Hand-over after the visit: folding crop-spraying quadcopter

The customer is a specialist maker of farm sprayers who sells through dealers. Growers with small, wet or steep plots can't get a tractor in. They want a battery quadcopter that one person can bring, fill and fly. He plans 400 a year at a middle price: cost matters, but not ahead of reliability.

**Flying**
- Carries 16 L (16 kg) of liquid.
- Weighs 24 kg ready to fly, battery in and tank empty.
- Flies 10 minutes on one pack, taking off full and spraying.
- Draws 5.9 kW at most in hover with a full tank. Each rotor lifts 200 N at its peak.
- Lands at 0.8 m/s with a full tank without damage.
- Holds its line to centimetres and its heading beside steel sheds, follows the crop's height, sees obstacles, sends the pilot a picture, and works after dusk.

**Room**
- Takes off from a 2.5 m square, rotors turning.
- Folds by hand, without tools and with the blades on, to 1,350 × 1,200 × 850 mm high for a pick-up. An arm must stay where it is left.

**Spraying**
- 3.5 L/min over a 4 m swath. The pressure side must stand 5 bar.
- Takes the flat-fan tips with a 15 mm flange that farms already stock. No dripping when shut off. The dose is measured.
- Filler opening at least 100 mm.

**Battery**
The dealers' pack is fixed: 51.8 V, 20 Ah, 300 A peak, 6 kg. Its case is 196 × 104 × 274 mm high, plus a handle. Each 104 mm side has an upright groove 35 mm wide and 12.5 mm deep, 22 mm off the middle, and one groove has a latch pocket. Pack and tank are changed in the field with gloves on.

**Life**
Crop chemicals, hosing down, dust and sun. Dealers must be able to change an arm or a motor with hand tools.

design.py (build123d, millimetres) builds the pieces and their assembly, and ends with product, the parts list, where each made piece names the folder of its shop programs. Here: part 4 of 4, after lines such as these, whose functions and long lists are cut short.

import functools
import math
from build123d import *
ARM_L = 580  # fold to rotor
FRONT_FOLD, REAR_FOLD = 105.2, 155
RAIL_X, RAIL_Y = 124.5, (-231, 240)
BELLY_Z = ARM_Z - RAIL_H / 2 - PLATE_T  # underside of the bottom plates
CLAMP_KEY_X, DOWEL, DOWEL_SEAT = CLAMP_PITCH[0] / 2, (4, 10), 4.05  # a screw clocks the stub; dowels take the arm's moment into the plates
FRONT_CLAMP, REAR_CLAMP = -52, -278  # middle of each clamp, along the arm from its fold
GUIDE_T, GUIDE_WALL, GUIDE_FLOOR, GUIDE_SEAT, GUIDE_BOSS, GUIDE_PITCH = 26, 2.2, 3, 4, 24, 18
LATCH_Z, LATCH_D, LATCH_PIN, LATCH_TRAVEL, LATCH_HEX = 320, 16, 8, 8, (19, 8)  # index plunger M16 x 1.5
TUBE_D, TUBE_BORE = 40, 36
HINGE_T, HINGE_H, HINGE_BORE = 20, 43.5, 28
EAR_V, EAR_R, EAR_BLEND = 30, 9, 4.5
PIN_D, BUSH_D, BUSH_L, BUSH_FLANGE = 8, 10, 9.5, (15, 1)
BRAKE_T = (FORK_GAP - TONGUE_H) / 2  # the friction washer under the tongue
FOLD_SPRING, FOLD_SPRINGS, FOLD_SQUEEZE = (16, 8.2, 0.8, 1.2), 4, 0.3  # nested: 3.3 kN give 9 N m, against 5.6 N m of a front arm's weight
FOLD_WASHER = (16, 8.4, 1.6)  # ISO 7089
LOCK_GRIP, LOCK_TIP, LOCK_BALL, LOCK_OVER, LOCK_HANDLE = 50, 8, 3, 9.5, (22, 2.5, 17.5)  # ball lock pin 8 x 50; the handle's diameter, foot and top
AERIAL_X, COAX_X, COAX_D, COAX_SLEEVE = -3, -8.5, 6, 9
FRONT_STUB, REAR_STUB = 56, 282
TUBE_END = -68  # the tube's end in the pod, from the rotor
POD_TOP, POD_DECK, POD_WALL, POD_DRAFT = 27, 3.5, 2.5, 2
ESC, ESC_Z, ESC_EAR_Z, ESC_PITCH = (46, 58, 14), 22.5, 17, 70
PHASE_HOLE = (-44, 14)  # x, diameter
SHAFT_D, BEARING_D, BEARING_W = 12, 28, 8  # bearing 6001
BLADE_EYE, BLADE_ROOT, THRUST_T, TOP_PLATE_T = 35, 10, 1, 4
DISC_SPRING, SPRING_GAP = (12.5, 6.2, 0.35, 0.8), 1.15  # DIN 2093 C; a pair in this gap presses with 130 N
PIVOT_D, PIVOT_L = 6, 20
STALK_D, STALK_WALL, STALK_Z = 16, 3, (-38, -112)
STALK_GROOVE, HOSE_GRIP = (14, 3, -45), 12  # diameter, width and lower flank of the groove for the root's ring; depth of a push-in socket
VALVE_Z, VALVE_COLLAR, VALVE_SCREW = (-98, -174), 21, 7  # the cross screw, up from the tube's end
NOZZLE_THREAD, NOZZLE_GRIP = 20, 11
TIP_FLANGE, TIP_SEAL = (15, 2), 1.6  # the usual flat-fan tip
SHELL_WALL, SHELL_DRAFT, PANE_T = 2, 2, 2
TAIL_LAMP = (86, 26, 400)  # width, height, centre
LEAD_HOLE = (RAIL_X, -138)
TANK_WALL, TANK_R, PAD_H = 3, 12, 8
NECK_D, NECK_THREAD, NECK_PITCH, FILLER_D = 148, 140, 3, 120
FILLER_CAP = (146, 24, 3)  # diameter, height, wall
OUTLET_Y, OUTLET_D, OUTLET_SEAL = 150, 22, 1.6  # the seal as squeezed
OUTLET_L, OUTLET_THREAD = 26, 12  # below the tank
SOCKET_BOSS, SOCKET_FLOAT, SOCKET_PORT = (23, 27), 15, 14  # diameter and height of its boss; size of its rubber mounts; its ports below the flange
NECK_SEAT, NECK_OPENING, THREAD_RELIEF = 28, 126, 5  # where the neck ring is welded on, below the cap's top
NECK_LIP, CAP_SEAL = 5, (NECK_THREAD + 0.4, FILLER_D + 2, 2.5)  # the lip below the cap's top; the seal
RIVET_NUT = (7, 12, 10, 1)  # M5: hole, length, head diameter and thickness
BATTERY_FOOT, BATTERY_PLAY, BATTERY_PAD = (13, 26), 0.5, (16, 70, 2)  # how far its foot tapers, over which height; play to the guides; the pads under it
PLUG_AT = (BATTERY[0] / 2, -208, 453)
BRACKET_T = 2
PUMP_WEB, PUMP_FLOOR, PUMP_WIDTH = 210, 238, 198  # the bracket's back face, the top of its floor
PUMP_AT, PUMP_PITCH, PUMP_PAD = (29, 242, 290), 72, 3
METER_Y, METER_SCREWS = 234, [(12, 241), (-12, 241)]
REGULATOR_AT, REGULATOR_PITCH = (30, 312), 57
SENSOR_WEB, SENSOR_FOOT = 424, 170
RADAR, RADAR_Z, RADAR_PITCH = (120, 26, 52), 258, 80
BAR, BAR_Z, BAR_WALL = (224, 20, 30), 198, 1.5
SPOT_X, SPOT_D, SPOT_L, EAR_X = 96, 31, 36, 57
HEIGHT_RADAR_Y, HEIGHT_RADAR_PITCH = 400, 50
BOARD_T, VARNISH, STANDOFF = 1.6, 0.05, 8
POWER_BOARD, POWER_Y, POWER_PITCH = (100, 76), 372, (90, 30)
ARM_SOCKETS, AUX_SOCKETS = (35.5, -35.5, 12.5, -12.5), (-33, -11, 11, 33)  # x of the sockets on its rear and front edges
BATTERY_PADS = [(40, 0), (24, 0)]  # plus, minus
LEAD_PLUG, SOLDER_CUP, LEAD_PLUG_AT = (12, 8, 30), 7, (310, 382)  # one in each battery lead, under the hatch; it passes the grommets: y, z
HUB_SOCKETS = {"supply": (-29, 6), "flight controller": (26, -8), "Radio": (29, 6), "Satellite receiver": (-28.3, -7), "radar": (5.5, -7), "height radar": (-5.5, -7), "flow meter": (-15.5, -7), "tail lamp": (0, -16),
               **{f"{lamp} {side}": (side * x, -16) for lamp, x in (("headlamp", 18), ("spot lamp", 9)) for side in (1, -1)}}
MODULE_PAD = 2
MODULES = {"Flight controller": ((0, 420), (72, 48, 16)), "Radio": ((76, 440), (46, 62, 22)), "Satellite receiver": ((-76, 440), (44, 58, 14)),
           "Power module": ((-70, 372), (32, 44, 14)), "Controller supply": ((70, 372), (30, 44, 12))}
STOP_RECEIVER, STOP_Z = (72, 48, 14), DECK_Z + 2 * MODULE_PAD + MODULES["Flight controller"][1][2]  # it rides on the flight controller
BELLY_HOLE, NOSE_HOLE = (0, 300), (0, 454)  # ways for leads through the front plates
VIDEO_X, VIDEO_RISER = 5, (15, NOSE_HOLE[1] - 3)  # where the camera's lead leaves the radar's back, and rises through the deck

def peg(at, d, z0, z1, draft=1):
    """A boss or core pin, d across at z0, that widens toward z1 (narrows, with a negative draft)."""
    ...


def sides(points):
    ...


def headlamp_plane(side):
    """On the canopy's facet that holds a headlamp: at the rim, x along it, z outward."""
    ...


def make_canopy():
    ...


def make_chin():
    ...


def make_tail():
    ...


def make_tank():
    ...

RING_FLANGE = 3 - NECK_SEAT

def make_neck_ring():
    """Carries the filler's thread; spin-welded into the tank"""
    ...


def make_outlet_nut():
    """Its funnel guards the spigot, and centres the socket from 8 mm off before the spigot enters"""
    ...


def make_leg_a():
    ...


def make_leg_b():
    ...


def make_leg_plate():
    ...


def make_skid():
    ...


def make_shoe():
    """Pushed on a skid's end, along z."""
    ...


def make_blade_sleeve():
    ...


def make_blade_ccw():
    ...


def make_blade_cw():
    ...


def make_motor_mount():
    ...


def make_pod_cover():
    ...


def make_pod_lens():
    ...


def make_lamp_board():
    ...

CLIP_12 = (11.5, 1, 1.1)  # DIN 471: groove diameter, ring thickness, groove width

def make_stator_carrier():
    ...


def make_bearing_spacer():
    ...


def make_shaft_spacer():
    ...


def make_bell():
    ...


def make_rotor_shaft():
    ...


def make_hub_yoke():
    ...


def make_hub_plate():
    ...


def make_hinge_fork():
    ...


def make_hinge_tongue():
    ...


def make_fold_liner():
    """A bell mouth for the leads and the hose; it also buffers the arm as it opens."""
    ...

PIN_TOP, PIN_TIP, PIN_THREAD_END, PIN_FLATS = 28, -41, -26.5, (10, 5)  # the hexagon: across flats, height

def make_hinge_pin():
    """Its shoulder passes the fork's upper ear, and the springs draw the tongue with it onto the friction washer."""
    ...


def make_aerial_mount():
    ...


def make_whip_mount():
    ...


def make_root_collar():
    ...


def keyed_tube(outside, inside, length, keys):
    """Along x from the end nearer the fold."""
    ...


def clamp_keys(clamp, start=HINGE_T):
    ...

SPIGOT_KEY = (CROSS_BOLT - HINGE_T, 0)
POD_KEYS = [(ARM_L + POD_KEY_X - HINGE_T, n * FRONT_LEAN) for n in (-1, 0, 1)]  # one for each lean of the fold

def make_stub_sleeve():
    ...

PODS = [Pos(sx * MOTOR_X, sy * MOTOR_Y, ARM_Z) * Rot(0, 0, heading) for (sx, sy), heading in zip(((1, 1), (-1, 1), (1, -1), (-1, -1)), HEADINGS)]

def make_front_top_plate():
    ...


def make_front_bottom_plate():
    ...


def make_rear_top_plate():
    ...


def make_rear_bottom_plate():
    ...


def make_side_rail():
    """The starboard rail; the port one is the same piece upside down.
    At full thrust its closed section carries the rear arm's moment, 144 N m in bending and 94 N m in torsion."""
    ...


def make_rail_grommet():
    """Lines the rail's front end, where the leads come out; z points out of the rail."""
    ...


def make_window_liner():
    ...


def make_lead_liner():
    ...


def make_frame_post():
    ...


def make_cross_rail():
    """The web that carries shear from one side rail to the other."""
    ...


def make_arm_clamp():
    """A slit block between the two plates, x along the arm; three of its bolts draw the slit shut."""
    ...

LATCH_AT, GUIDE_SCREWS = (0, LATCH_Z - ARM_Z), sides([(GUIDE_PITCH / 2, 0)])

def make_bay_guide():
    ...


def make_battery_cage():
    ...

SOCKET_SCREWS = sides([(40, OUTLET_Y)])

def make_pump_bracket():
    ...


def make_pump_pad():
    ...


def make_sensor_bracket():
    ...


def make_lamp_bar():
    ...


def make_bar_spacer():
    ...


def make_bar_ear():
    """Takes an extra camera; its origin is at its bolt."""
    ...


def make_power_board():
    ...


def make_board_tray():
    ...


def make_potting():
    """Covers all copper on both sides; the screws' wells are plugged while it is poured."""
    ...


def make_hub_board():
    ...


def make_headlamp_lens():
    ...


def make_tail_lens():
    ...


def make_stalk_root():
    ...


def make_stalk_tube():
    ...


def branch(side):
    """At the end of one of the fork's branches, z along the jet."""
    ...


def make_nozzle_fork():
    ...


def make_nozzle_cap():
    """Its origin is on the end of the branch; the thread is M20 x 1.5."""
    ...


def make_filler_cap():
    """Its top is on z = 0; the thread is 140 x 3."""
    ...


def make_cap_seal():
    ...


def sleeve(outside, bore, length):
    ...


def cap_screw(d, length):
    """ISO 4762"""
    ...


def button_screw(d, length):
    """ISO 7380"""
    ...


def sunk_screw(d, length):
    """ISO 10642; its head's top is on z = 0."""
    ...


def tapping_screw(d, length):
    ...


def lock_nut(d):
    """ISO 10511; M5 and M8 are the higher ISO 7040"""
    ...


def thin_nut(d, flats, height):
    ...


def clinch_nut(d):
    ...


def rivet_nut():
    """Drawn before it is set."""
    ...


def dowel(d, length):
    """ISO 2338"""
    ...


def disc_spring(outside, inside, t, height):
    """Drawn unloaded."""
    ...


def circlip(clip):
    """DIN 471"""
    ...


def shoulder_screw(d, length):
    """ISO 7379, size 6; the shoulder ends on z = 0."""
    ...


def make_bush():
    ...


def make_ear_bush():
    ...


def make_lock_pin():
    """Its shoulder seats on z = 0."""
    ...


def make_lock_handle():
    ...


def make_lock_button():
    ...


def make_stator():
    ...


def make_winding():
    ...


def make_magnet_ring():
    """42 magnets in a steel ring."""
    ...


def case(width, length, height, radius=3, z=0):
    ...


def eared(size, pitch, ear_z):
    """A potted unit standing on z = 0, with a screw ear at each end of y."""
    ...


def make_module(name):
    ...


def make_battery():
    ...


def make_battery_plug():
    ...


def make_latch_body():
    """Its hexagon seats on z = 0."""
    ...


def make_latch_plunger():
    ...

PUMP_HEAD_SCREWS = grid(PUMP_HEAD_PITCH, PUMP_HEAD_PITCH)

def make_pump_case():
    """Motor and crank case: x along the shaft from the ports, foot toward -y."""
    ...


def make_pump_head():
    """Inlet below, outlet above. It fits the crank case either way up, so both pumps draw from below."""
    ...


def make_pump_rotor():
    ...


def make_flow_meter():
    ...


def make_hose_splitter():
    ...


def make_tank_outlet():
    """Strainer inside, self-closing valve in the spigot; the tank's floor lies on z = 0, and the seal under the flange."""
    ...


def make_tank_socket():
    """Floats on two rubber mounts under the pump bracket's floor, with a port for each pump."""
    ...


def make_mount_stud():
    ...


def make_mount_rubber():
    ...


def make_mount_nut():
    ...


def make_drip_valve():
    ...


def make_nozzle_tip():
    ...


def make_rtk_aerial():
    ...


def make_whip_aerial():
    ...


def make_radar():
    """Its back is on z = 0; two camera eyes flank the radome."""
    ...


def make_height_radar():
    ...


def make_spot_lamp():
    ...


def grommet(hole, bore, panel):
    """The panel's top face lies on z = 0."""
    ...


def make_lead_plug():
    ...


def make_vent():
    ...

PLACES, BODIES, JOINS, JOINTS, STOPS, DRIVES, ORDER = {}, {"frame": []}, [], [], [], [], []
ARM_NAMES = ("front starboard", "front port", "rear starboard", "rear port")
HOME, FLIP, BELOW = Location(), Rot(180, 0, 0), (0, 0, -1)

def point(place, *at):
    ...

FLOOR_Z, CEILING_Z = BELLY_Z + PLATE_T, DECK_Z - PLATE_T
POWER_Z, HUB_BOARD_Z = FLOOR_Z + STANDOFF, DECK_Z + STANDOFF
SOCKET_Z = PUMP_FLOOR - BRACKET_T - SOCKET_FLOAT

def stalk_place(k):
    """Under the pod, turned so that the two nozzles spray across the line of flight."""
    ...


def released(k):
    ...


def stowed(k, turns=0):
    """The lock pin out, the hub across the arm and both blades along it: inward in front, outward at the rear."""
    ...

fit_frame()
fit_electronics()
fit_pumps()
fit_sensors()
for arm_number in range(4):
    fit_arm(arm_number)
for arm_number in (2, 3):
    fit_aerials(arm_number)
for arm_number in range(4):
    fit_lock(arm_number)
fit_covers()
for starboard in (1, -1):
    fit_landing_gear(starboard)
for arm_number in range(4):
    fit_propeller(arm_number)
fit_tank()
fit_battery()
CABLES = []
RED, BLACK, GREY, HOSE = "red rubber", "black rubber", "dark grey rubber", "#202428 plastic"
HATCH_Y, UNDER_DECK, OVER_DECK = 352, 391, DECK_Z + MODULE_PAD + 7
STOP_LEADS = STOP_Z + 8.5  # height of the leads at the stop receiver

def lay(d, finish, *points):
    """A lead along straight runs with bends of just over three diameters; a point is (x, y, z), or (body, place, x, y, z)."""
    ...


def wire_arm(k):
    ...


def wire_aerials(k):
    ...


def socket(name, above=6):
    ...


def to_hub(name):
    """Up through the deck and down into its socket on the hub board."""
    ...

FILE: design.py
def wire_body():
    plug_y, plug_z = LEAD_PLUG_AT
    for (x, y), finish, lane in zip(BATTERY_PADS, (RED, BLACK), (4.6, -3.6)):
        lay(8, finish, ("battery plug", HOME, LEAD_HOLE[0] - 4 + lane, PLUG_AT[1] + 18, PLUG_AT[2] + 3), (LEAD_HOLE[0] + lane - 0.5, LEAD_HOLE[1], PLUG_AT[2] + 3), (RAIL_X + lane - 0.5, LEAD_HOLE[1], 367),
            (RAIL_X + lane + 0.6, 264, 367), (x + 30, 266, 372), (x, 290, plug_z), (x, plug_y + SOLDER_CUP, plug_z))
        lay(8, finish, (x, plug_y + LEAD_PLUG[2] - SOLDER_CUP, plug_z), (x, 352, plug_z), (x, POWER_Y + y, POWER_Z + BOARD_T + 4.2))
    out = [lambda x, y=y, z=z: (x, y, z) for y, z in ((POWER_Y + POWER_BOARD[1] / 2 + 12, 363), (440, 363), (440, UNDER_DECK))]
    for x, module in ((AUX_SOCKETS[0], "Power module"), (AUX_SOCKETS[3], "Controller supply")):
        (u, v), (_, length, _) = MODULES[module]
        lay(4, BLACK, *[p(x) for p in out], (x, HATCH_Y, UNDER_DECK), (x, HATCH_Y - 28, OVER_DECK), (u, HATCH_Y - 28, OVER_DECK), (u, v - length / 2, OVER_DECK))
    lay(3, RED, (58, 394, OVER_DECK), (58, 402, OVER_DECK), (46, 406, OVER_DECK), (34, 412, OVER_DECK))  # the flight controller's own supply
    lay(3, GREY, ("battery plug", HOME, LEAD_HOLE[0] - 4, PLUG_AT[1] + 18, PLUG_AT[2] - 5), (RAIL_X, LEAD_HOLE[1] - 6.5, PLUG_AT[2] - 5), (RAIL_X, LEAD_HOLE[1] - 6.5, 360.5), (RAIL_X, 100, 360.5), (RAIL_X, 261, 361.5),
        (56, 266, 384), (30, 300, UNDER_DECK + 4), (30, HATCH_Y - 24, UNDER_DECK + 4), (30, HATCH_Y, OVER_DECK), (30, 396, OVER_DECK))  # the battery's gauge
    for side, x in ((-1, AUX_SOCKETS[1]), (1, AUX_SOCKETS[2])):
        inner, z = side * (REGULATOR_AT[0] - 17), BELLY_Z - 14
        lay(4, BLACK, *[p(x) for p in out], (-side * 2, 300 + 4 * side, UNDER_DECK), (-side * 2, 300 + 4 * side, z), (inner, 300 + 4 * side, z))
        lay(2, GREY, (side * 22, 396, OVER_DECK), (side * 22, HATCH_Y, OVER_DECK), (side * 4, 292, UNDER_DECK - 8), (side * 4, 292, z - 5), (inner, 292, z - 5))
        lay(4, BLACK, (side * 41, REGULATOR_AT[1] - 23.5, z - 2), (side * 41, 274, z - 2), (side * 132, 274, 303), (side * 132, PUMP_AT[1], 303), (side * (PUMP_AT[0] + 88), PUMP_AT[1], 303))
        lay(12, HOSE, (side * 8, OUTLET_Y + 26, SOCKET_Z - SOCKET_PORT), (side * PUMP_AT[0], PUMP_AT[1], SOCKET_Z - SOCKET_PORT), (side * PUMP_AT[0], PUMP_AT[1], PUMP_AT[2] - 38))
        lay(8, HOSE, (side * PUMP_AT[0], PUMP_AT[1], PUMP_AT[2] + 38), (side * PUMP_AT[0], PUMP_AT[1], BELLY_Z - 3))
        lay(2, GREY, ("frame", headlamp_plane(side).location, 0, 31, -SHELL_WALL - 6), (side * 70, 480, 372), *to_hub(f"headlamp {side}"))
        lay(2, GREY, (side * SPOT_X, SENSOR_WEB - 5, BAR_Z), (side * SPOT_X, SENSOR_WEB - 14, BAR_Z), (side * 8, SENSOR_WEB - 10, 300), (side * 8, SENSOR_WEB + 5, 320), (side * 8, SENSOR_WEB + 6, 356), *to_hub(f"spot lamp {side}"))
    lay(3, GREY, (0, SENSOR_WEB + BRACKET_T, RADAR_Z), (0, SENSOR_WEB - 12, RADAR_Z), (3, SENSOR_WEB - 12, 298), (3, SENSOR_WEB + 6, 320), (3, SENSOR_WEB + 6, 356), *to_hub("radar"))
    lay(3, GREY, (0, HEIGHT_RADAR_Y - 17, SENSOR_FOOT - BRACKET_T / 2), (0, HEIGHT_RADAR_Y - 17, 230), (-3, SENSOR_WEB - 14, 296), (-3, SENSOR_WEB + 6, 320), (-3, SENSOR_WEB + 6, 356), *to_hub("height radar"))
    lay(2, GREY, (-25, -246, TAIL_LAMP[2] - 4), (-60, -243, 386), (-RAIL_X - 5, -241, 386), (-RAIL_X - 5, 262, 386), (-60, 262, UNDER_DECK + 4), (-30, 300, UNDER_DECK + 4), (-30, 430, UNDER_DECK + 4),
        (0, NOSE_HOLE[1], UNDER_DECK + 2), *to_hub("tail lamp")[1:])
    lay(3, GREY, (0, METER_Y + 15, 380), (0, HATCH_Y - 30, 386), (0, HATCH_Y, OVER_DECK), (0, 396, OVER_DECK))
    lay(2, RED, (-8, METER_Y + 15, 382), (-8, 290, 386), (HUB_SOCKETS["flow meter"][0], 340, 386), (HUB_SOCKETS["flow meter"][0], NOSE_HOLE[1], 386), *to_hub("flow meter")[1:])
    lay(4, BLACK, (-58, 394, OVER_DECK), (-58, 402, OVER_DECK), (-45, 411, OVER_DECK + 2), (-45, 450, OVER_DECK + 24), socket("supply", 24), socket("supply", 10))
    lay(3, GREY, (28, 444, OVER_DECK + 4), (28, 452, OVER_DECK + 4), (27, 464, OVER_DECK + 18), socket("flight controller", 16), socket("flight controller", 4))
    lay(3, GREY, (34, 422, OVER_DECK), (46, 422, OVER_DECK), (46, 422, STOP_LEADS), (36, 422, STOP_LEADS))  # the four motor signals, up to the stop receiver
    for side, module in ((1, "Radio"), (-1, "Satellite receiver")):
        (x, y), (w, _, _) = MODULES[module]
        lay(2.5, RED, socket(module, 4), socket(module, 20), (side * 42, y + 20, OVER_DECK + 8), (x - side * w / 2, y + 18, OVER_DECK + 3))
        lay(3, GREY, (side * 34, y - 8, OVER_DECK), (x - side * (w / 2 - 2 * (side < 0)), y - 8, OVER_DECK))
    (x, _), (w, _, _) = MODULES["Radio"]  # the camera's video lead
    lay(3, BLACK, (VIDEO_X, SENSOR_WEB + BRACKET_T, RADAR_Z), (VIDEO_X, SENSOR_WEB - 12, RADAR_Z), (VIDEO_X, SENSOR_WEB - 5, 296), *[(VIDEO_RISER[0], SENSOR_WEB + 6, z) for z in (314, 356)],
        (*VIDEO_RISER, 366), (*VIDEO_RISER, OVER_DECK), (x - w / 2, VIDEO_RISER[1], OVER_DECK))


for arm_number in range(4):
    wire_arm(arm_number)
for arm_number in (2, 3):
    wire_aerials(arm_number)
wire_body()


if __name__ == "__main__":

    def placed(part, piece):
        return [place * part for place in PLACES[piece]]

    assembly = Compound(children=[
        *placed(make_front_top_plate(), "Front top plate"),  # Front top plate
        *placed(make_front_bottom_plate(), "Front bottom plate"),  # Front bottom plate
        *placed(make_rear_top_plate(), "Rear top plate"),  # Rear top plate
        *placed(make_rear_bottom_plate(), "Rear bottom plate"),  # Rear bottom plate
        *placed(make_side_rail(), "Side rail"),  # Side rail
        *placed(make_rail_grommet(), "Rail grommet"),  # Rail grommet
        *placed(make_cross_rail(), "Cross rail"),  # Cross rail
        *placed(make_frame_post(), "Frame post"),  # Frame post
        *placed(make_window_liner(), "Window liner"),  # Window liner
        *placed(make_lead_liner(), "Lead liner"),  # Lead liner
        *placed(make_arm_clamp(), "Arm clamp"),  # Arm clamp
        *placed(make_bay_guide(), "Bay guide"),  # Bay guide
        *placed(make_battery_cage(), "Battery cage"),  # Battery cage
        *placed(make_pump_bracket(), "Pump bracket"),  # Pump bracket
        *placed(make_pump_pad(), "Pump pad"),  # Pump pad
        *placed(make_sensor_bracket(), "Sensor bracket"),  # Sensor bracket
        *placed(make_lamp_bar(), "Lamp bar"),  # Lamp bar
        *placed(make_bar_spacer(), "Bar spacer"),  # Bar spacer
        *placed(make_bar_ear(), "Bar ear"),  # Bar ear
        *placed(make_leg_a(), "Leg A"),  # Leg A
        *placed(make_leg_b(), "Leg B"),  # Leg B
        *placed(make_leg_plate(), "Leg plate"),  # Leg plate
        *placed(make_skid(), "Skid"),  # Skid
        *placed(make_shoe(), "Shoe"),  # Shoe
        *placed(make_hinge_fork(), "Hinge fork"),  # Hinge fork
        *placed(make_hinge_tongue(), "Hinge tongue"),  # Hinge tongue
        *placed(make_hinge_pin(), "Hinge pin"),  # Hinge pin
        *placed(make_fold_liner(), "Fold liner"),  # Fold liner
        *placed(make_stub_sleeve(), "Stub sleeve"),  # Stub sleeve
        *placed(make_root_collar(), "Root collar"),  # Root collar
        *placed(make_aerial_mount(), "Aerial mount"),  # Aerial mount
        *placed(make_whip_mount(), "Whip mount"),  # Whip mount
        *placed(make_motor_mount(), "Motor mount"),  # Motor mount
        *placed(make_pod_cover(), "Pod cover"),  # Pod cover
        *placed(make_pod_lens(), "Pod lens"),  # Pod lens
        *placed(make_lamp_board(), "Lamp board"),  # Lamp board
        *placed(make_stator_carrier(), "Stator carrier"),  # Stator carrier
        *placed(make_bearing_spacer(), "Bearing spacer"),  # Bearing spacer
        *placed(make_bell(), "Motor bell"),  # Motor bell
        *placed(make_rotor_shaft(), "Rotor shaft"),  # Rotor shaft
        *placed(make_shaft_spacer(), "Shaft spacer"),  # Shaft spacer
        *placed(make_hub_yoke(), "Hub yoke"),  # Hub yoke
        *placed(make_hub_plate(), "Hub plate"),  # Hub plate
        *placed(make_blade_sleeve(), "Blade sleeve"),  # Blade sleeve
        *placed(make_blade_ccw(), "Blade CCW"),  # Blade CCW
        *placed(make_blade_cw(), "Blade CW"),  # Blade CW
        *placed(make_stalk_root(), "Stalk root"),  # Stalk root
        *placed(make_stalk_tube(), "Stalk tube"),  # Stalk tube
        *placed(make_canopy(), "Canopy"),  # Canopy
        *placed(make_chin(), "Chin"),  # Chin
        *placed(make_tail(), "Tail surround"),  # Tail surround
        *placed(make_headlamp_lens(), "Headlamp lens"),  # Headlamp lens
        *placed(make_tail_lens(), "Tail lens"),  # Tail lens
        *placed(make_tank(), "Tank"),  # Tank
        *placed(make_neck_ring(), "Neck ring"),  # Neck ring
        *placed(make_outlet_nut(), "Outlet nut"),  # Outlet nut
        *placed(make_filler_cap(), "Filler cap"),  # Filler cap
        *placed(make_cap_seal(), "Cap seal"),  # Cap seal
        *placed(make_power_board(), "Power board"),  # Power board
        *placed(make_board_tray(), "Board tray"),  # Board tray
        *placed(make_hub_board(), "Hub board"),  # Hub board
        *placed(keyed_tube(TUBE_D, TUBE_BORE, ARM_L + TUBE_END - HINGE_T, [SPIGOT_KEY, *POD_KEYS]), "Arm tube"),  # Arm tube
        *placed(keyed_tube(TUBE_D, TUBE_BORE, FRONT_STUB, clamp_keys(FRONT_CLAMP)), "Front stub"),  # Front stub
        *placed(keyed_tube(TUBE_D, TUBE_BORE, REAR_STUB, [SPIGOT_KEY, *clamp_keys(REAR_CLAMP)]), "Rear stub"),  # Rear stub
        *placed(make_bush(), "Hinge bush"),  # Hinge bush
        *placed(sleeve(BUSH_D, PIN_D, 10), "Plain bush"),  # Plain bush
        *placed(make_ear_bush(), "Ear bush"),  # Ear bush
        *placed(sleeve(2 * EAR_R, PIN_D + 0.2, BRAKE_T), "Friction washer"),  # Friction washer
        *placed(disc_spring(*FOLD_SPRING), "Fold spring"),  # Fold spring
        *placed(sleeve(*FOLD_WASHER), "Fold washer"),  # Fold washer
        *placed(lock_nut(8), "Fold nut"),  # Fold nut
        *placed(make_lock_pin(), "Lock pin"),  # Lock pin
        *placed(make_lock_handle(), "Lock handle"),  # Lock handle
        *placed(make_lock_button(), "Lock button"),  # Lock button
        *placed(Solid.make_sphere(LOCK_BALL / 2), "Lock ball"),  # Lock ball
        *placed(circlip(CLIP_12), "Shaft circlip"),  # Shaft circlip
        *placed(sleeve(BEARING_D, 17.1, BEARING_W), "Bearing outer ring"),  # Bearing outer ring
        *placed(sleeve(17.1, SHAFT_D, BEARING_W), "Bearing inner ring"),  # Bearing inner ring
        *placed(make_stator(), "Stator core"),  # Stator core
        *placed(make_winding(), "Stator winding"),  # Stator winding
        *placed(make_magnet_ring(), "Magnet ring"),  # Magnet ring
        *placed(eared(ESC, ESC_PITCH, ESC_Z - ESC_EAR_Z), "Speed controller"),  # Speed controller
        *placed(shoulder_screw(PIVOT_D, PIVOT_L), "Pivot screw"),  # Pivot screw
        *placed(sleeve(20, 6.2, THRUST_T), "Thrust washer"),  # Thrust washer
        *placed(disc_spring(*DISC_SPRING), "Disc spring"),  # Disc spring
        *placed(lock_nut(5), "Pivot nut"),  # Pivot nut
        *placed(make_drip_valve(), "Drip valve"),  # Drip valve
        *placed(make_nozzle_fork(), "Nozzle fork"),  # Nozzle fork
        *placed(make_nozzle_cap(), "Nozzle cap"),  # Nozzle cap
        *placed(make_nozzle_tip(), "Nozzle tip"),  # Nozzle tip
        *placed(sleeve(18, 10, 2), "Nozzle seal"),  # Nozzle seal
        *placed(make_rtk_aerial(), "Satellite aerial"),  # Satellite aerial
        *placed(make_whip_aerial(), "Whip aerial"),  # Whip aerial
        *placed(make_battery(), "Battery"),  # Battery
        *placed(make_battery_plug(), "Battery plug"),  # Battery plug
        *placed(grommet(25, 19, SHELL_WALL), "Grommet"),  # Grommet
        *placed(grommet(PHASE_HOLE[1], 9, POD_DECK), "Phase grommet"),  # Phase grommet
        *placed(sleeve(COAX_D + 0.2, 3.2, COAX_SLEEVE), "Coax sleeve"),  # Coax sleeve
        *placed(make_latch_body(), "Latch body"),  # Latch body
        *placed(make_latch_plunger(), "Latch plunger"),  # Latch plunger
        *placed(peg((0, 0), 20, 0, PAD_H, -10), "Tank pad"),  # Tank pad
        *placed(case(*BATTERY_PAD), "Battery pad"),  # Battery pad
        *placed(make_tank_outlet(), "Tank outlet"),  # Tank outlet
        *placed(sleeve(32, 22.2, 2), "Outlet seal"),  # Outlet seal
        *placed(make_vent(), "Cap vent"),  # Cap vent
        *placed(make_tank_socket(), "Tank socket"),  # Tank socket
        *placed(make_mount_stud(), "Socket mount stud"),  # Socket mount stud
        *placed(make_mount_rubber(), "Socket mount rubber"),  # Socket mount rubber
        *placed(make_mount_nut(), "Socket mount nut"),  # Socket mount nut
        *placed(make_pump_case(), "Pump case"),  # Pump case
        *placed(make_pump_head(), "Pump head"),  # Pump head
        *placed(make_pump_rotor(), "Pump rotor"),  # Pump rotor
        *placed(eared((34, 47, 24), REGULATOR_PITCH, 0), "Pump regulator"),  # Pump regulator
        *placed(make_flow_meter(), "Flow meter"),  # Flow meter
        *placed(make_hose_splitter(), "Hose splitter"),  # Hose splitter
        *placed(make_module("Flight controller"), "Flight controller"),  # Flight controller
        *placed(make_module("Radio"), "Radio"),  # Radio
        *placed(make_module("Satellite receiver"), "Satellite receiver"),  # Satellite receiver
        *placed(make_module("Power module"), "Power module"),  # Power module
        *placed(make_module("Controller supply"), "Controller supply"),  # Controller supply
        *placed(case(*STOP_RECEIVER), "Stop receiver"),  # Stop receiver
        *placed(case(30, 40, MODULE_PAD), "Module pad"),  # Module pad
        *placed(case(21, 42, 10, 2).moved(Pos(0, 9, 0)), "Arm power plug"),  # Arm power plug
        *placed(case(10, 22, 5, 1.5).moved(Pos(0, 5, 0)), "Small power plug"),  # Small power plug
        *placed(make_lead_plug(), "Lead plug"),  # Lead plug
        *placed(make_potting(), "Potting"),  # Potting
        *placed(make_radar(), "Radar"),  # Radar
        *placed(make_height_radar(), "Height radar"),  # Height radar
        *placed(make_spot_lamp(), "Spot lamp"),  # Spot lamp
        *placed(case(50, 16, 4, 2), "Light module"),  # Light module
        *placed(thin_nut(3, 5.5, STANDOFF), "Standoff"),  # Standoff
        *placed(button_screw(5, 10), "Frame screw"),  # Frame screw
        *placed(button_screw(5, 20), "Leg screw"),  # Leg screw
        *placed(rivet_nut(), "Rivet nut"),  # Rivet nut
        *placed(cap_screw(4, 65), "Clamp bolt"),  # Clamp bolt
        *placed(dowel(*DOWEL), "Clamp dowel"),  # Clamp dowel
        *placed(button_screw(4, 12), "Key screw"),  # Key screw
        *placed(clinch_nut(3), "Clinch nut M3"),  # Clinch nut M3
        *placed(clinch_nut(4), "Clinch nut M4"),  # Clinch nut M4
        *placed(button_screw(4, 8), "Guide screw"),  # Guide screw
        *placed(button_screw(4, 10), "Cage screw"),  # Cage screw
        *placed(button_screw(4, 6), "Tube screw"),  # Tube screw
        *placed(button_screw(4, 6), "Socket screw"),  # Socket screw
        *placed(cap_screw(4, 16), "Pinch screw"),  # Pinch screw
        *placed(sunk_screw(4, 12), "Motor screw"),  # Motor screw
        *placed(cap_screw(4, 16), "Hub screw"),  # Hub screw
        *placed(cap_screw(3, 40), "Pump head screw"),  # Pump head screw
        *placed(button_screw(4, 8), "Screw M4x8"),  # Screw M4x8
        *placed(button_screw(4, 10), "Screw M4x10"),  # Screw M4x10
        *placed(button_screw(4, 30), "Bar bolt"),  # Bar bolt
        *placed(button_screw(3, 6), "Standoff screw"),  # Standoff screw
        *placed(button_screw(3, 5), "Board screw"),  # Board screw
        *placed(button_screw(3, 6), "Valve screw"),  # Valve screw
        *placed(cap_screw(3, 10), "Aerial screw"),  # Aerial screw
        *placed(cap_screw(3, 6), "Small screw"),  # Small screw
        *placed(cap_screw(3, 8), "Pod screw"),  # Pod screw
        *placed(button_screw(3, 12), "Stalk screw"),  # Stalk screw
        *placed(tapping_screw(3.5, 13), "Cover screw"),  # Cover screw
        *placed(lock_nut(3), "Nut M3"),  # Nut M3
        *placed(lock_nut(4), "Nut M4"),  # Nut M4
        *placed(thin_nut(6, 10, 3.2), "Thin nut M6"),  # Thin nut M6
        *placed(thin_nut(8, 13, 4), "Thin nut M8"),  # Thin nut M8
    ])

    def made(folder, material, finish, **more):
        return {"folder": folder, "material": material, "finish": finish, **more}

    def stock(name):
        return {"bought": name, "material": "stainless steel 304", "finish": "blackened steel"}

    def unit(name, material, finish, grams, **more):
        return {"bought": name, "material": material, "finish": finish, "grams": grams, **more}

    def thread(male, d, pitch, start, end):
        start, end = ([0, 0, p] if isinstance(p, (int, float)) else p for p in (start, end))
        return {"male": male, "d": d, "pitch": pitch, "from": start, "to": end}

    turns = 5
    lock_pin = "ball lock pin 8 x 50, round handle, hardened stainless, 65 kN double shear, with lanyard"
    latch, socket_mount = "index plunger M16x1.5, pin 8, travel 8, with rest position, stainless", "EPDM bobbin mount 15 x 15, M4 stud and M4 nut"

    product = {
        "name": "Folding crop-spraying quadcopter, 16 L",
        "yearly": 400,
        "pieces": {
            "Front top plate": made("front_top_plate", "aluminium 6061-T6", "#28282a anodised"),
            "Front bottom plate": made("front_bottom_plate", "aluminium 6061-T6", "#28282a anodised"),
            "Rear top plate": made("rear_top_plate", "aluminium 6061-T6", "#28282a anodised"),
            "Rear bottom plate": made("rear_bottom_plate", "aluminium 6061-T6", "#28282a anodised"),
            "Side rail": made("side_rail", "aluminium 6061-T6", "#28282a anodised"),
            "Rail grommet": made("rail_grommet", "rubber EPDM", "black rubber"),
            "Cross rail": made("cross_rail", "aluminium 6061-T6", "#28282a anodised"),
            "Frame post": made("frame_post", "aluminium 6061-T6", "#28282a anodised"),
            "Window liner": made("window_liner", "rubber EPDM", "black rubber"),
            "Lead liner": made("lead_liner", "rubber EPDM", "black rubber"),
            "Arm clamp": made("arm_clamp", "aluminium 6063-T6", "#28282a anodised"),
            "Bay guide": made("bay_guide", "PA6-GF30", "black plastic", threads=[thread(False, LATCH_D, 1.5, [*LATCH_AT, 0], [*LATCH_AT, GUIDE_T])]),
            "Battery cage": made("battery_cage", "aluminium 5052-H32", "dark grey paint"),
            "Pump bracket": made("pump_bracket", "aluminium 5052-H32", "#28282a anodised"),
            "Pump pad": made("pump_pad", "rubber EPDM", "black rubber"),
            "Sensor bracket": made("sensor_bracket", "aluminium 5052-H32", "#28282a anodised"),
            "Lamp bar": made("lamp_bar", "aluminium 6063-T6", "#28282a anodised"),
            "Bar spacer": made("bar_spacer", "aluminium 6063-T6", "aluminium"),
            "Bar ear": made("bar_ear", "aluminium 5052-H32", "#28282a anodised"),
            "Leg A": made("leg_a", "PA6-GF30", "#3a3a3c plastic"),
            "Leg B": made("leg_b", "PA6-GF30", "#3a3a3c plastic"),
            "Leg plate": made("leg_plate", "aluminium 7075-T6", "#28282a anodised"),
            "Skid": made("skid", "aluminium 6063-T6", "#28282a anodised"),
            "Shoe": made("shoe", "rubber EPDM", "#333335 rubber"),
            "Hinge fork": made("hinge_fork", "aluminium 6061-T6", "#28282a anodised"),

            "Hinge tongue": made("hinge_tongue", "aluminium 6061-T6", "#28282a anodised"),
            "Hinge pin": made("hinge_pin", "alloy steel 42CrMo4", "#28282a zinc", threads=[thread(True, PIN_D, 1.25, PIN_THREAD_END, PIN_TIP)]),
            "Fold liner": made("fold_liner", "rubber EPDM", "black rubber"),
            "Stub sleeve": made("stub_sleeve", "aluminium 6061-T6", "#28282a anodised"),
            "Root collar": made("root_collar", "rubber EPDM", "black rubber"),
            "Aerial mount": made("aerial_mount", "PA6-GF30", "black plastic"),
            "Whip mount": made("whip_mount", "PA6-GF30", "black plastic"),
            "Motor mount": made("motor_mount", "aluminium A380", "#f0281e paint"),
            "Pod cover": made("pod_cover", "ASA", "#f0281e plastic"),
            "Pod lens": made("pod_lens", "PC", "#4a5a48 plastic"),
            "Lamp board": made("lamp_board", "FR4", "green"),
            "Stator carrier": made("stator_carrier", "aluminium 6061-T6", "#28282a anodised"),
            "Bearing spacer": made("bearing_spacer", "aluminium 6061-T6", "aluminium"),
            "Motor bell": made("motor_bell", "aluminium 6061-T6", "#f0281e paint"),
            "Rotor shaft": made("rotor_shaft", "stainless steel 420", "stainless steel"),
            "Shaft spacer": made("shaft_spacer", "aluminium 6061-T6", "aluminium"),
            "Hub yoke": made("hub_yoke", "aluminium 7075-T6", "#28282a anodised"),
            "Hub plate": made("hub_plate", "aluminium 7075-T6", "#28282a anodised"),
            "Blade sleeve": made("blade_sleeve", "stainless steel 303", "stainless steel"),
            "Blade CCW": made("blade_ccw", "PA6-GF30", "#2e2e30 plastic"),
            "Blade CW": made("blade_cw", "PA6-GF30", "#2e2e30 plastic"),
            "Stalk root": made("stalk_root", "silicone", "black rubber"),
            "Stalk tube": made("stalk_tube", "aluminium 6063-T6", "#28282a anodised"),
            "Canopy": made("canopy", "ASA", "#f0281e plastic"),
            "Chin": made("chin", "ASA", "#f0281e plastic"),
            "Tail surround": made("tail_surround", "ASA", "#f0281e plastic"),
            "Headlamp lens": made("headlamp_lens", "acrylic", "#c8706c plastic"),
            "Tail lens": made("tail_lens", "acrylic", "#c0a088 plastic"),
            "Tank": made("tank", "HDPE", "#f2f2f2 plastic"),
            "Neck ring": made("neck_ring", "HDPE", "#f2f2f2 plastic", threads=[thread(True, NECK_THREAD, NECK_PITCH, -NECK_LIP, RING_FLANGE + THREAD_RELIEF)]),
            "Outlet nut": made("outlet_nut", "acetal (POM)", "black plastic", threads=[thread(False, OUTLET_D, 1.5, 0, -OUTLET_THREAD)]),
            "Filler cap": made("filler_cap", "PP", "#f6f6f6 plastic", threads=[thread(False, NECK_THREAD, NECK_PITCH, -FILLER_CAP[1], -FILLER_CAP[2] - THREAD_RELIEF)]),
            "Cap seal": made("cap_seal", "rubber EPDM", "black rubber"),
            "Power board": made("power_board", "FR4", "green"),
            "Board tray": made("board_tray", "ASA", "black plastic"),
            "Hub board": made("hub_board", "FR4", "green"),
            "Arm tube": unit("carbon fibre tube 40 x 36 x 492, ground to h9, cut and drilled to order", "carbon fibre", "#1c1c1e plastic", 181),
            "Front stub": unit("carbon fibre tube 40 x 36 x 56, ground to h9, cut and drilled to order", "carbon fibre", "#1c1c1e plastic", 21),
            "Rear stub": unit("carbon fibre tube 40 x 36 x 282, ground to h9, cut and drilled to order", "carbon fibre", "#1c1c1e plastic", 103),
            "Hinge bush": unit("flanged composite bush 8 x 10 x 9.5, flange 15", "mild steel strip with sintered bronze and PTFE lining", "tin-plated steel", 2.75),
            "Plain bush": unit("wrapped composite bush 8 x 10 x 10", "mild steel strip with sintered bronze and PTFE lining", "tin-plated steel", 2.1),
            "Ear bush": unit("collared drill bush DIN 172 A 8 x 12 x 10, hardened stainless", "hardened stainless steel", "stainless steel", 6.4),
            "Friction washer": unit("friction washer 8.2 x 18 x 1.5, fabric phenolic", "bakelite", "brown", 0.4),
            "Fold spring": unit("disc spring 16 x 8.2 x 0.8, 825 N, zinc flake coated", "spring steel 51CrV4", "dark grey paint", 0.9, flexible=True),
            "Fold washer": stock("ISO7089 M8"),
            "Fold nut": stock("ISO10511 M8"),
            "Lock pin": unit(lock_pin, "hardened stainless steel", "stainless steel", 27.7),
            "Lock handle": unit(lock_pin, "PA6", "black plastic", 5.9),
            "Lock button": unit(lock_pin, "aluminium", "aluminium", 0.8),
            "Lock ball": unit(lock_pin, "hardened stainless steel", "stainless steel", 0.1),
            "Shaft circlip": unit("shaft circlip DIN 471 12 x 1, stainless", "stainless spring steel 301", "stainless steel", 0.5, flexible=True),
            "Bearing outer ring": {"bought": "BEARING 6001"},
            "Bearing inner ring": {"bought": "BEARING 6001"},
            "Stator core": unit("frameless outrunner motor stator 111 x 12, 36 slots, 100 KV, 52 V 3500 W", "electrical steel", "dark grey paint", 260),
            "Stator winding": unit("frameless outrunner motor stator 111 x 12, 36 slots, 100 KV, 52 V 3500 W", "copper", "copper", 185),
            "Magnet ring": unit("frameless outrunner motor rotor 124 x 112 x 16, 42 magnets", "steel", "blackened steel", 225),
            "Speed controller": unit("potted field-oriented motor controller 61 V 80 A, with 12 V lamp output", "aluminium", "#28282a paint", 90),
            "Pivot screw": unit("shoulder screw 6 x 20, M5, ISO 7379, 12.9, zinc flake coated", "alloy steel 12.9", "blackened steel", 8.2, threads=[thread(True, 5, 0.8, 0, -9.5)]),
            "Thrust washer": unit("PTFE washer 6.2 x 20 x 1", "PTFE", "black plastic", 0.6),
            "Disc spring": unit("disc spring DIN 2093 C, 12.5 x 6.2 x 0.35, 151 N, stainless", "stainless spring steel 301", "stainless steel", 0.25, flexible=True),
            "Pivot nut": stock("ISO10511 M5"),
            "Drip valve": unit("nozzle body with diaphragm drip valve, 8 mm hose, M20 x 1.5, 10 bar", "PP-GF30", "black plastic", 45, threads=[thread(True, NOZZLE_THREAD, 1.5, VALVE_Z[1], VALVE_Z[1] - NOZZLE_GRIP)]),
            "Nozzle fork": unit("twin nozzle adaptor, M20 x 1.5, 10 bar", "PP-GF30", "black plastic", 30, threads=[thread(False, NOZZLE_THREAD, 1.5, VALVE_Z[1], VALVE_Z[1] - NOZZLE_GRIP), *[thread(True, NOZZLE_THREAD, 1.5, point(branch(s), 0, 0, 0), point(branch(s), 0, 0, -NOZZLE_GRIP)) for s in (1, -1)]]),
            "Nozzle cap": unit("winged nozzle cap M20 x 1.5 for 15 mm spray tips, 10 bar", "PP-GF30", "#f0281e plastic", 6.5, threads=[thread(False, NOZZLE_THREAD, 1.5, -NOZZLE_GRIP, 0)]),
            "Nozzle tip": unit("flat-fan spray tip 80-015, 0.5 l/min at 2 bar", "acetal (POM)", "#f0281e plastic", 1.2),
            "Nozzle seal": unit("flat rubber washer 18 x 10 x 2, FKM", "rubber FKM", "black rubber", 0.5),
            "Satellite aerial": unit("helical satellite aerial 28 x 46, M8 stud", "ASA", "#2a2a2c plastic", 22, threads=[thread(True, 8, 1.25, 0, -9)]),
            "Whip aerial": unit("whip aerial 2.4 GHz, 142 long, M6 stud", "ASA", "#2a2a2c plastic", 16, threads=[thread(True, 6, 1, 0, -8)]),
            "Battery": unit("lithium polymer battery pack 14S 51.8 V 20 Ah 15C, in a hard slide-in case, with protection board, thermistor, fuse and CAN gauge", "PC-ABS", "#242426 plastic", 6000),
            "Battery plug": unit("keyed two-pole anti-spark battery plug 150 A, 300 A peak, with four signal pins", "PA6", "black plastic", 45),
            "Grommet": unit("rubber grommet for a 25 mm hole, 25 x 19, 2 mm panel", "rubber EPDM", "black rubber", 3),
            "Phase grommet": unit("rubber grommet for a 14 mm hole, 14 x 9, 3.5 mm panel", "rubber EPDM", "black rubber", 1),
            "Coax sleeve": unit("rubber cable bush 6 x 3.2 x 9", "rubber EPDM", "black rubber", 0.2),
            "Latch body": unit(latch, "stainless steel 303", "stainless steel", 35, threads=[thread(True, LATCH_D, 1.5, -1, -GUIDE_T)]),
            "Latch plunger": unit(latch, "stainless steel pin with a PA6 knob", "black plastic", 35),
            "Tank pad": unit("self-adhesive rubber foot 20 x 8", "rubber EPDM", "black rubber", 2.5),
            "Battery pad": unit("self-adhesive rubber strip 16 x 70 x 2", "rubber EPDM", "black rubber", 2.6),
            "Tank outlet": unit("tank outlet M22 x 1.5 with strainer and self-closing valve", "PP", "black plastic", 20, threads=[thread(True, OUTLET_D, 1.5, 0, -OUTLET_THREAD)]),
            "Outlet seal": unit("flat rubber washer 32 x 22 x 2, FKM", "rubber FKM", "black rubber", 1.5),
            "Cap vent": unit("snap-in breather valve, 8 mm hole", "silicone", "#f6f6f6 plastic", 0.5),
            "Tank socket": unit("tank coupling socket 18 mm with O-ring and two 12 mm hose ports", "PP", "black plastic", 30, threads=[thread(False, 4, 0.7, [x, y, 0], [x, y, -6]) for x, y in sides([(SOCKET_SCREWS[0][0], 0)])]),
            "Socket mount stud": unit(socket_mount, "zinc steel", "zinc steel", 2.9, threads=[thread(True, 4, 0.7, 0, -10)]),
            "Socket mount rubber": unit(socket_mount, "rubber", "black rubber", 2.4),
            "Socket mount nut": unit(socket_mount, "zinc steel", "zinc steel", 2.3, threads=[thread(False, 4, 0.7, SOCKET_FLOAT, SOCKET_FLOAT - 5)]),
            "Pump case": unit("diaphragm pump with motor, 12 V 60 W, 4 l/min, 5 bar", "PA6-GF30", "black plastic", 210, threads=[thread(False, 4, 0.7, [31, y, s * PUMP_PITCH / 2], [31, y + 4.5, s * PUMP_PITCH / 2]) for y in [PUMP_WEB + BRACKET_T + PUMP_PAD - PUMP_AT[1]] for s in (1, -1)] + [thread(False, 3, 0.5, [9, *at], [20, *at]) for at in PUMP_HEAD_SCREWS]),
            "Pump head": unit("diaphragm pump with motor, 12 V 60 W, 4 l/min, 5 bar", "PA6-GF30", "black plastic", 80),
            "Pump rotor": unit("diaphragm pump with motor, 12 V 60 W, 4 l/min, 5 bar", "steel", "steel", 90),
            "Pump regulator": unit("pump speed regulator, 15 to 60 V in, 12 V 6 A out", "ABS", "black plastic", 72),
            "Flow meter": unit("two-channel flow meter 12 V, 0.3 to 6 l/min, 8 mm push-in ports", "PP-GF30", "black plastic", 95, threads=[thread(False, 3, 0.5, [x, y, FLOOR_Z], [x, y, FLOOR_Z + 8]) for x, y in METER_SCREWS]),
            "Hose splitter": unit("push-in Y fitting with stem, 8 mm tube, 10 bar", "acetal (POM)", "#2858c8 plastic", 9),
            "Flight controller": unit("flight controller with inertial sensors, barometer and compass, 5 V 5 W", "aluminium", "#28282a paint", 87),
            "Radio": unit("radio and video link with fan, 12 V 6 W", "aluminium", "#28282a paint", 75),
            "Satellite receiver": unit("dual-aerial RTK satellite receiver, 5 V 2 W", "aluminium", "#28282a paint", 50),
            "Power module": unit("fused power module, 20 to 61 V in, 12 V 5 A out", "aluminium", "#28282a paint", 40),
            "Controller supply": unit("flight controller supply with voltage sensing, 20 to 61 V in, 5 V 3 A out", "aluminium", "#28282a paint", 26),
            "Stop receiver": unit("radio stop receiver, cuts four motor signals on command, 5 V 1 W, with guarded hand-held button", "ABS", "black plastic", 40),
            "Module pad": unit("double-sided foam pad 30 x 40 x 2", "foam", "black", 0.5),
            "Arm power plug": unit("keyed power socket and plug XT90, 90 A peak", "PA6", "yellow plastic", 15),
            "Small power plug": unit("keyed power socket and plug XT30, 30 A", "PA6", "yellow plastic", 3),
            "Lead plug": unit("insulated single-pole plug and socket 8 mm, keyed, 150 A, 300 A peak", "PA6", "black plastic", 14),
            "Potting": unit("two-part polyurethane potting resin, 38 ml", "polyurethane", "black plastic", 41),
            "Radar": unit("obstacle radar 24 GHz with camera, 12 V 4 W, CAN", "PC-ABS", "#3c3c3e plastic", 130, threads=[thread(False, 4, 0.7, [x, y, 0], [x, y, 8]) for x, y in sides([(RADAR_PITCH / 2, 0)])]),
            "Height radar": unit("height radar 24 GHz, 12 V 2 W, CAN", "PC-ABS", "#3c3c3e plastic", 48, threads=[thread(False, 4, 0.7, [x, y, 0], [x, y, 8]) for x, y in sides([(HEIGHT_RADAR_PITCH / 2, 0)])]),
            "Spot lamp": unit("LED spot lamp 12 V 5 W, M8 stud", "aluminium", "#28282a paint", 45, threads=[thread(True, 8, 1.25, 0, -BAR[1] - 7)]),
            "Light module": unit("potted LED light module 12 V 1 W", "PC", "white plastic", 5),
            "Standoff": unit("hexagon standoff M3 x 8, female-female, 5.5 across flats", "brass", "nickel", 1.2, threads=[thread(False, 3, 0.5, 0, STANDOFF)]),
            "Frame screw": stock("ISO7380 M5x10"),
            "Leg screw": stock("ISO7380 M5x20"),
            "Rivet nut": unit("blind rivet nut M5, flat head, sheet 0.5-3, stainless", "stainless steel 304", "stainless steel", 2, threads=[thread(False, 5, 0.8, -6.5, -RIVET_NUT[1])]),
            "Clamp bolt": stock("ISO4762 M4x65"),
            "Clamp dowel": stock("ISO2338 4x10"),
            "Key screw": stock("ISO7380 M4x12"),
            "Clinch nut M3": stock("CLINCH M3"),
            "Clinch nut M4": stock("CLINCH M4"),
            "Guide screw": stock("ISO7380 M4x8"),
            "Cage screw": stock("ISO7380 M4x10"),
            "Tube screw": stock("ISO7380 M4x6"),
            "Socket screw": stock("ISO7380 M4x6"),
            "Pinch screw": stock("ISO4762 M4x16"),
            "Motor screw": stock("ISO10642 M4x12"),
            "Hub screw": stock("ISO4762 M4x16"),
            "Pump head screw": stock("ISO4762 M3x40"),
            "Screw M4x8": stock("ISO7380 M4x8"),
            "Screw M4x10": stock("ISO7380 M4x10"),
            "Bar bolt": stock("ISO7380 M4x30"),
            "Standoff screw": stock("ISO7380 M3x6"),
            "Board screw": stock("ISO7380 M3x5"),
            "Valve screw": stock("ISO7380 M3x6"),
            "Aerial screw": stock("ISO4762 M3x10"),
            "Small screw": stock("ISO4762 M3x6"),
            "Pod screw": stock("ISO4762 M3x8"),
            "Stalk screw": stock("ISO7380 M3x12"),
            "Cover screw": stock("TAPPING 3.5x13"),
            "Nut M3": stock("ISO10511 M3"),
            "Nut M4": stock("ISO10511 M4"),
            "Thin nut M6": stock("ISO4035 M6"),
            "Thin nut M8": stock("ISO4035 M8"),
        },
        "bodies": BODIES,
        "joins": JOINS,
        "joints": JOINTS,
        "stops": STOPS,
        "drives": DRIVES,
        "tools": [{"on": "Tank-1", "at": [0, 70, 440], "payload_kg": 16}],
        "balances": True,
        # 52 V rail: 14S battery, plug for 150 A and 300 A peak, 8 mm leads (16 mm2) with a plug in each, potted power board. From it:
        #   four XT90 and 5 mm pairs (6 mm2) to the motor controllers, 28 A in hover and 70 A for seconds each; three phases to each motor;
        #   four fused XT30: two to the pump regulators, which give 12 V 6 A to the pumps; one to the power module; one to the controller supply.
        # 12 V rail: power module, 5 A, to the hub board, with a fuse each for the lamps, for radars and flow meter, and for the radio; it switches the spot lamps.
        # 5 V rails: the controller supply, 3 A, feeds the flight controller and, through it, the stop receiver, and tells it the battery's voltage;
        #   the hub board, 2 A, feeds the satellite receiver and the flight controller's standby input. Each pod's lamp board takes 12 V 60 mA from its motor controller.
        # Signals: a 3 mm lead from the stop receiver to each motor controller, and from the flight controller to the stop receiver, the flow meter and the battery's gauge, 2 mm to each regulator; CAN through the hub board to the radars.
        # Video: the camera shares the radar's 12 V, and a screened 3 mm lead takes its signal straight to the radio's video input.
        # There is no brake or encoder: the radio disarms the drives, and they stop without a signal. The stop receiver cuts all four signals by a radio link of its own; the battery plug cuts everything.
        "cables": CABLES,
        "order": ORDER,
        "show": [{"move": {drive["joint"]: 360 * turns for drive in DRIVES}, "seconds": 3, "steady": True},
                 {"move": {name: value for k in range(4) for name, value in released(k).items()}, "seconds": 0.2},
                 {"move": {name: value for k in range(4) for name, value in stowed(k, turns).items()}, "seconds": 1},
                 {"move": {f"{name} fold": FRONT_FOLD for name in ARM_NAMES[:2]}, "seconds": 1},
                 {"move": {f"{name} fold": REAR_FOLD for name in ARM_NAMES[2:]}, "seconds": 1.2}],
        "spec": {"grams": 24000,
                 "volts": 52, "watts": 5900, "run_hours": 0.17,  # watts with a full tank; as it empties the mean is 4,700, which uses 77 % of the pack
                 "flows": [{"of": "water", "bar": 5, "in": point(stalk_place(k), 0, 0, STALK_Z[1] - HOSE_GRIP - 2), "out": point(stalk_place(k) * branch(1), 0, 0, TIP_SEAL + 3), "bore": 4} for k in range(4)],
                 "loads": [{"on": f"Motor mount-{k + 1}", "newtons": 200, "way": [0, 0, 1], "at": point(pod, 0, 0, POD_TOP)} for k, pod in enumerate(PODS)]},  # full thrust
    }
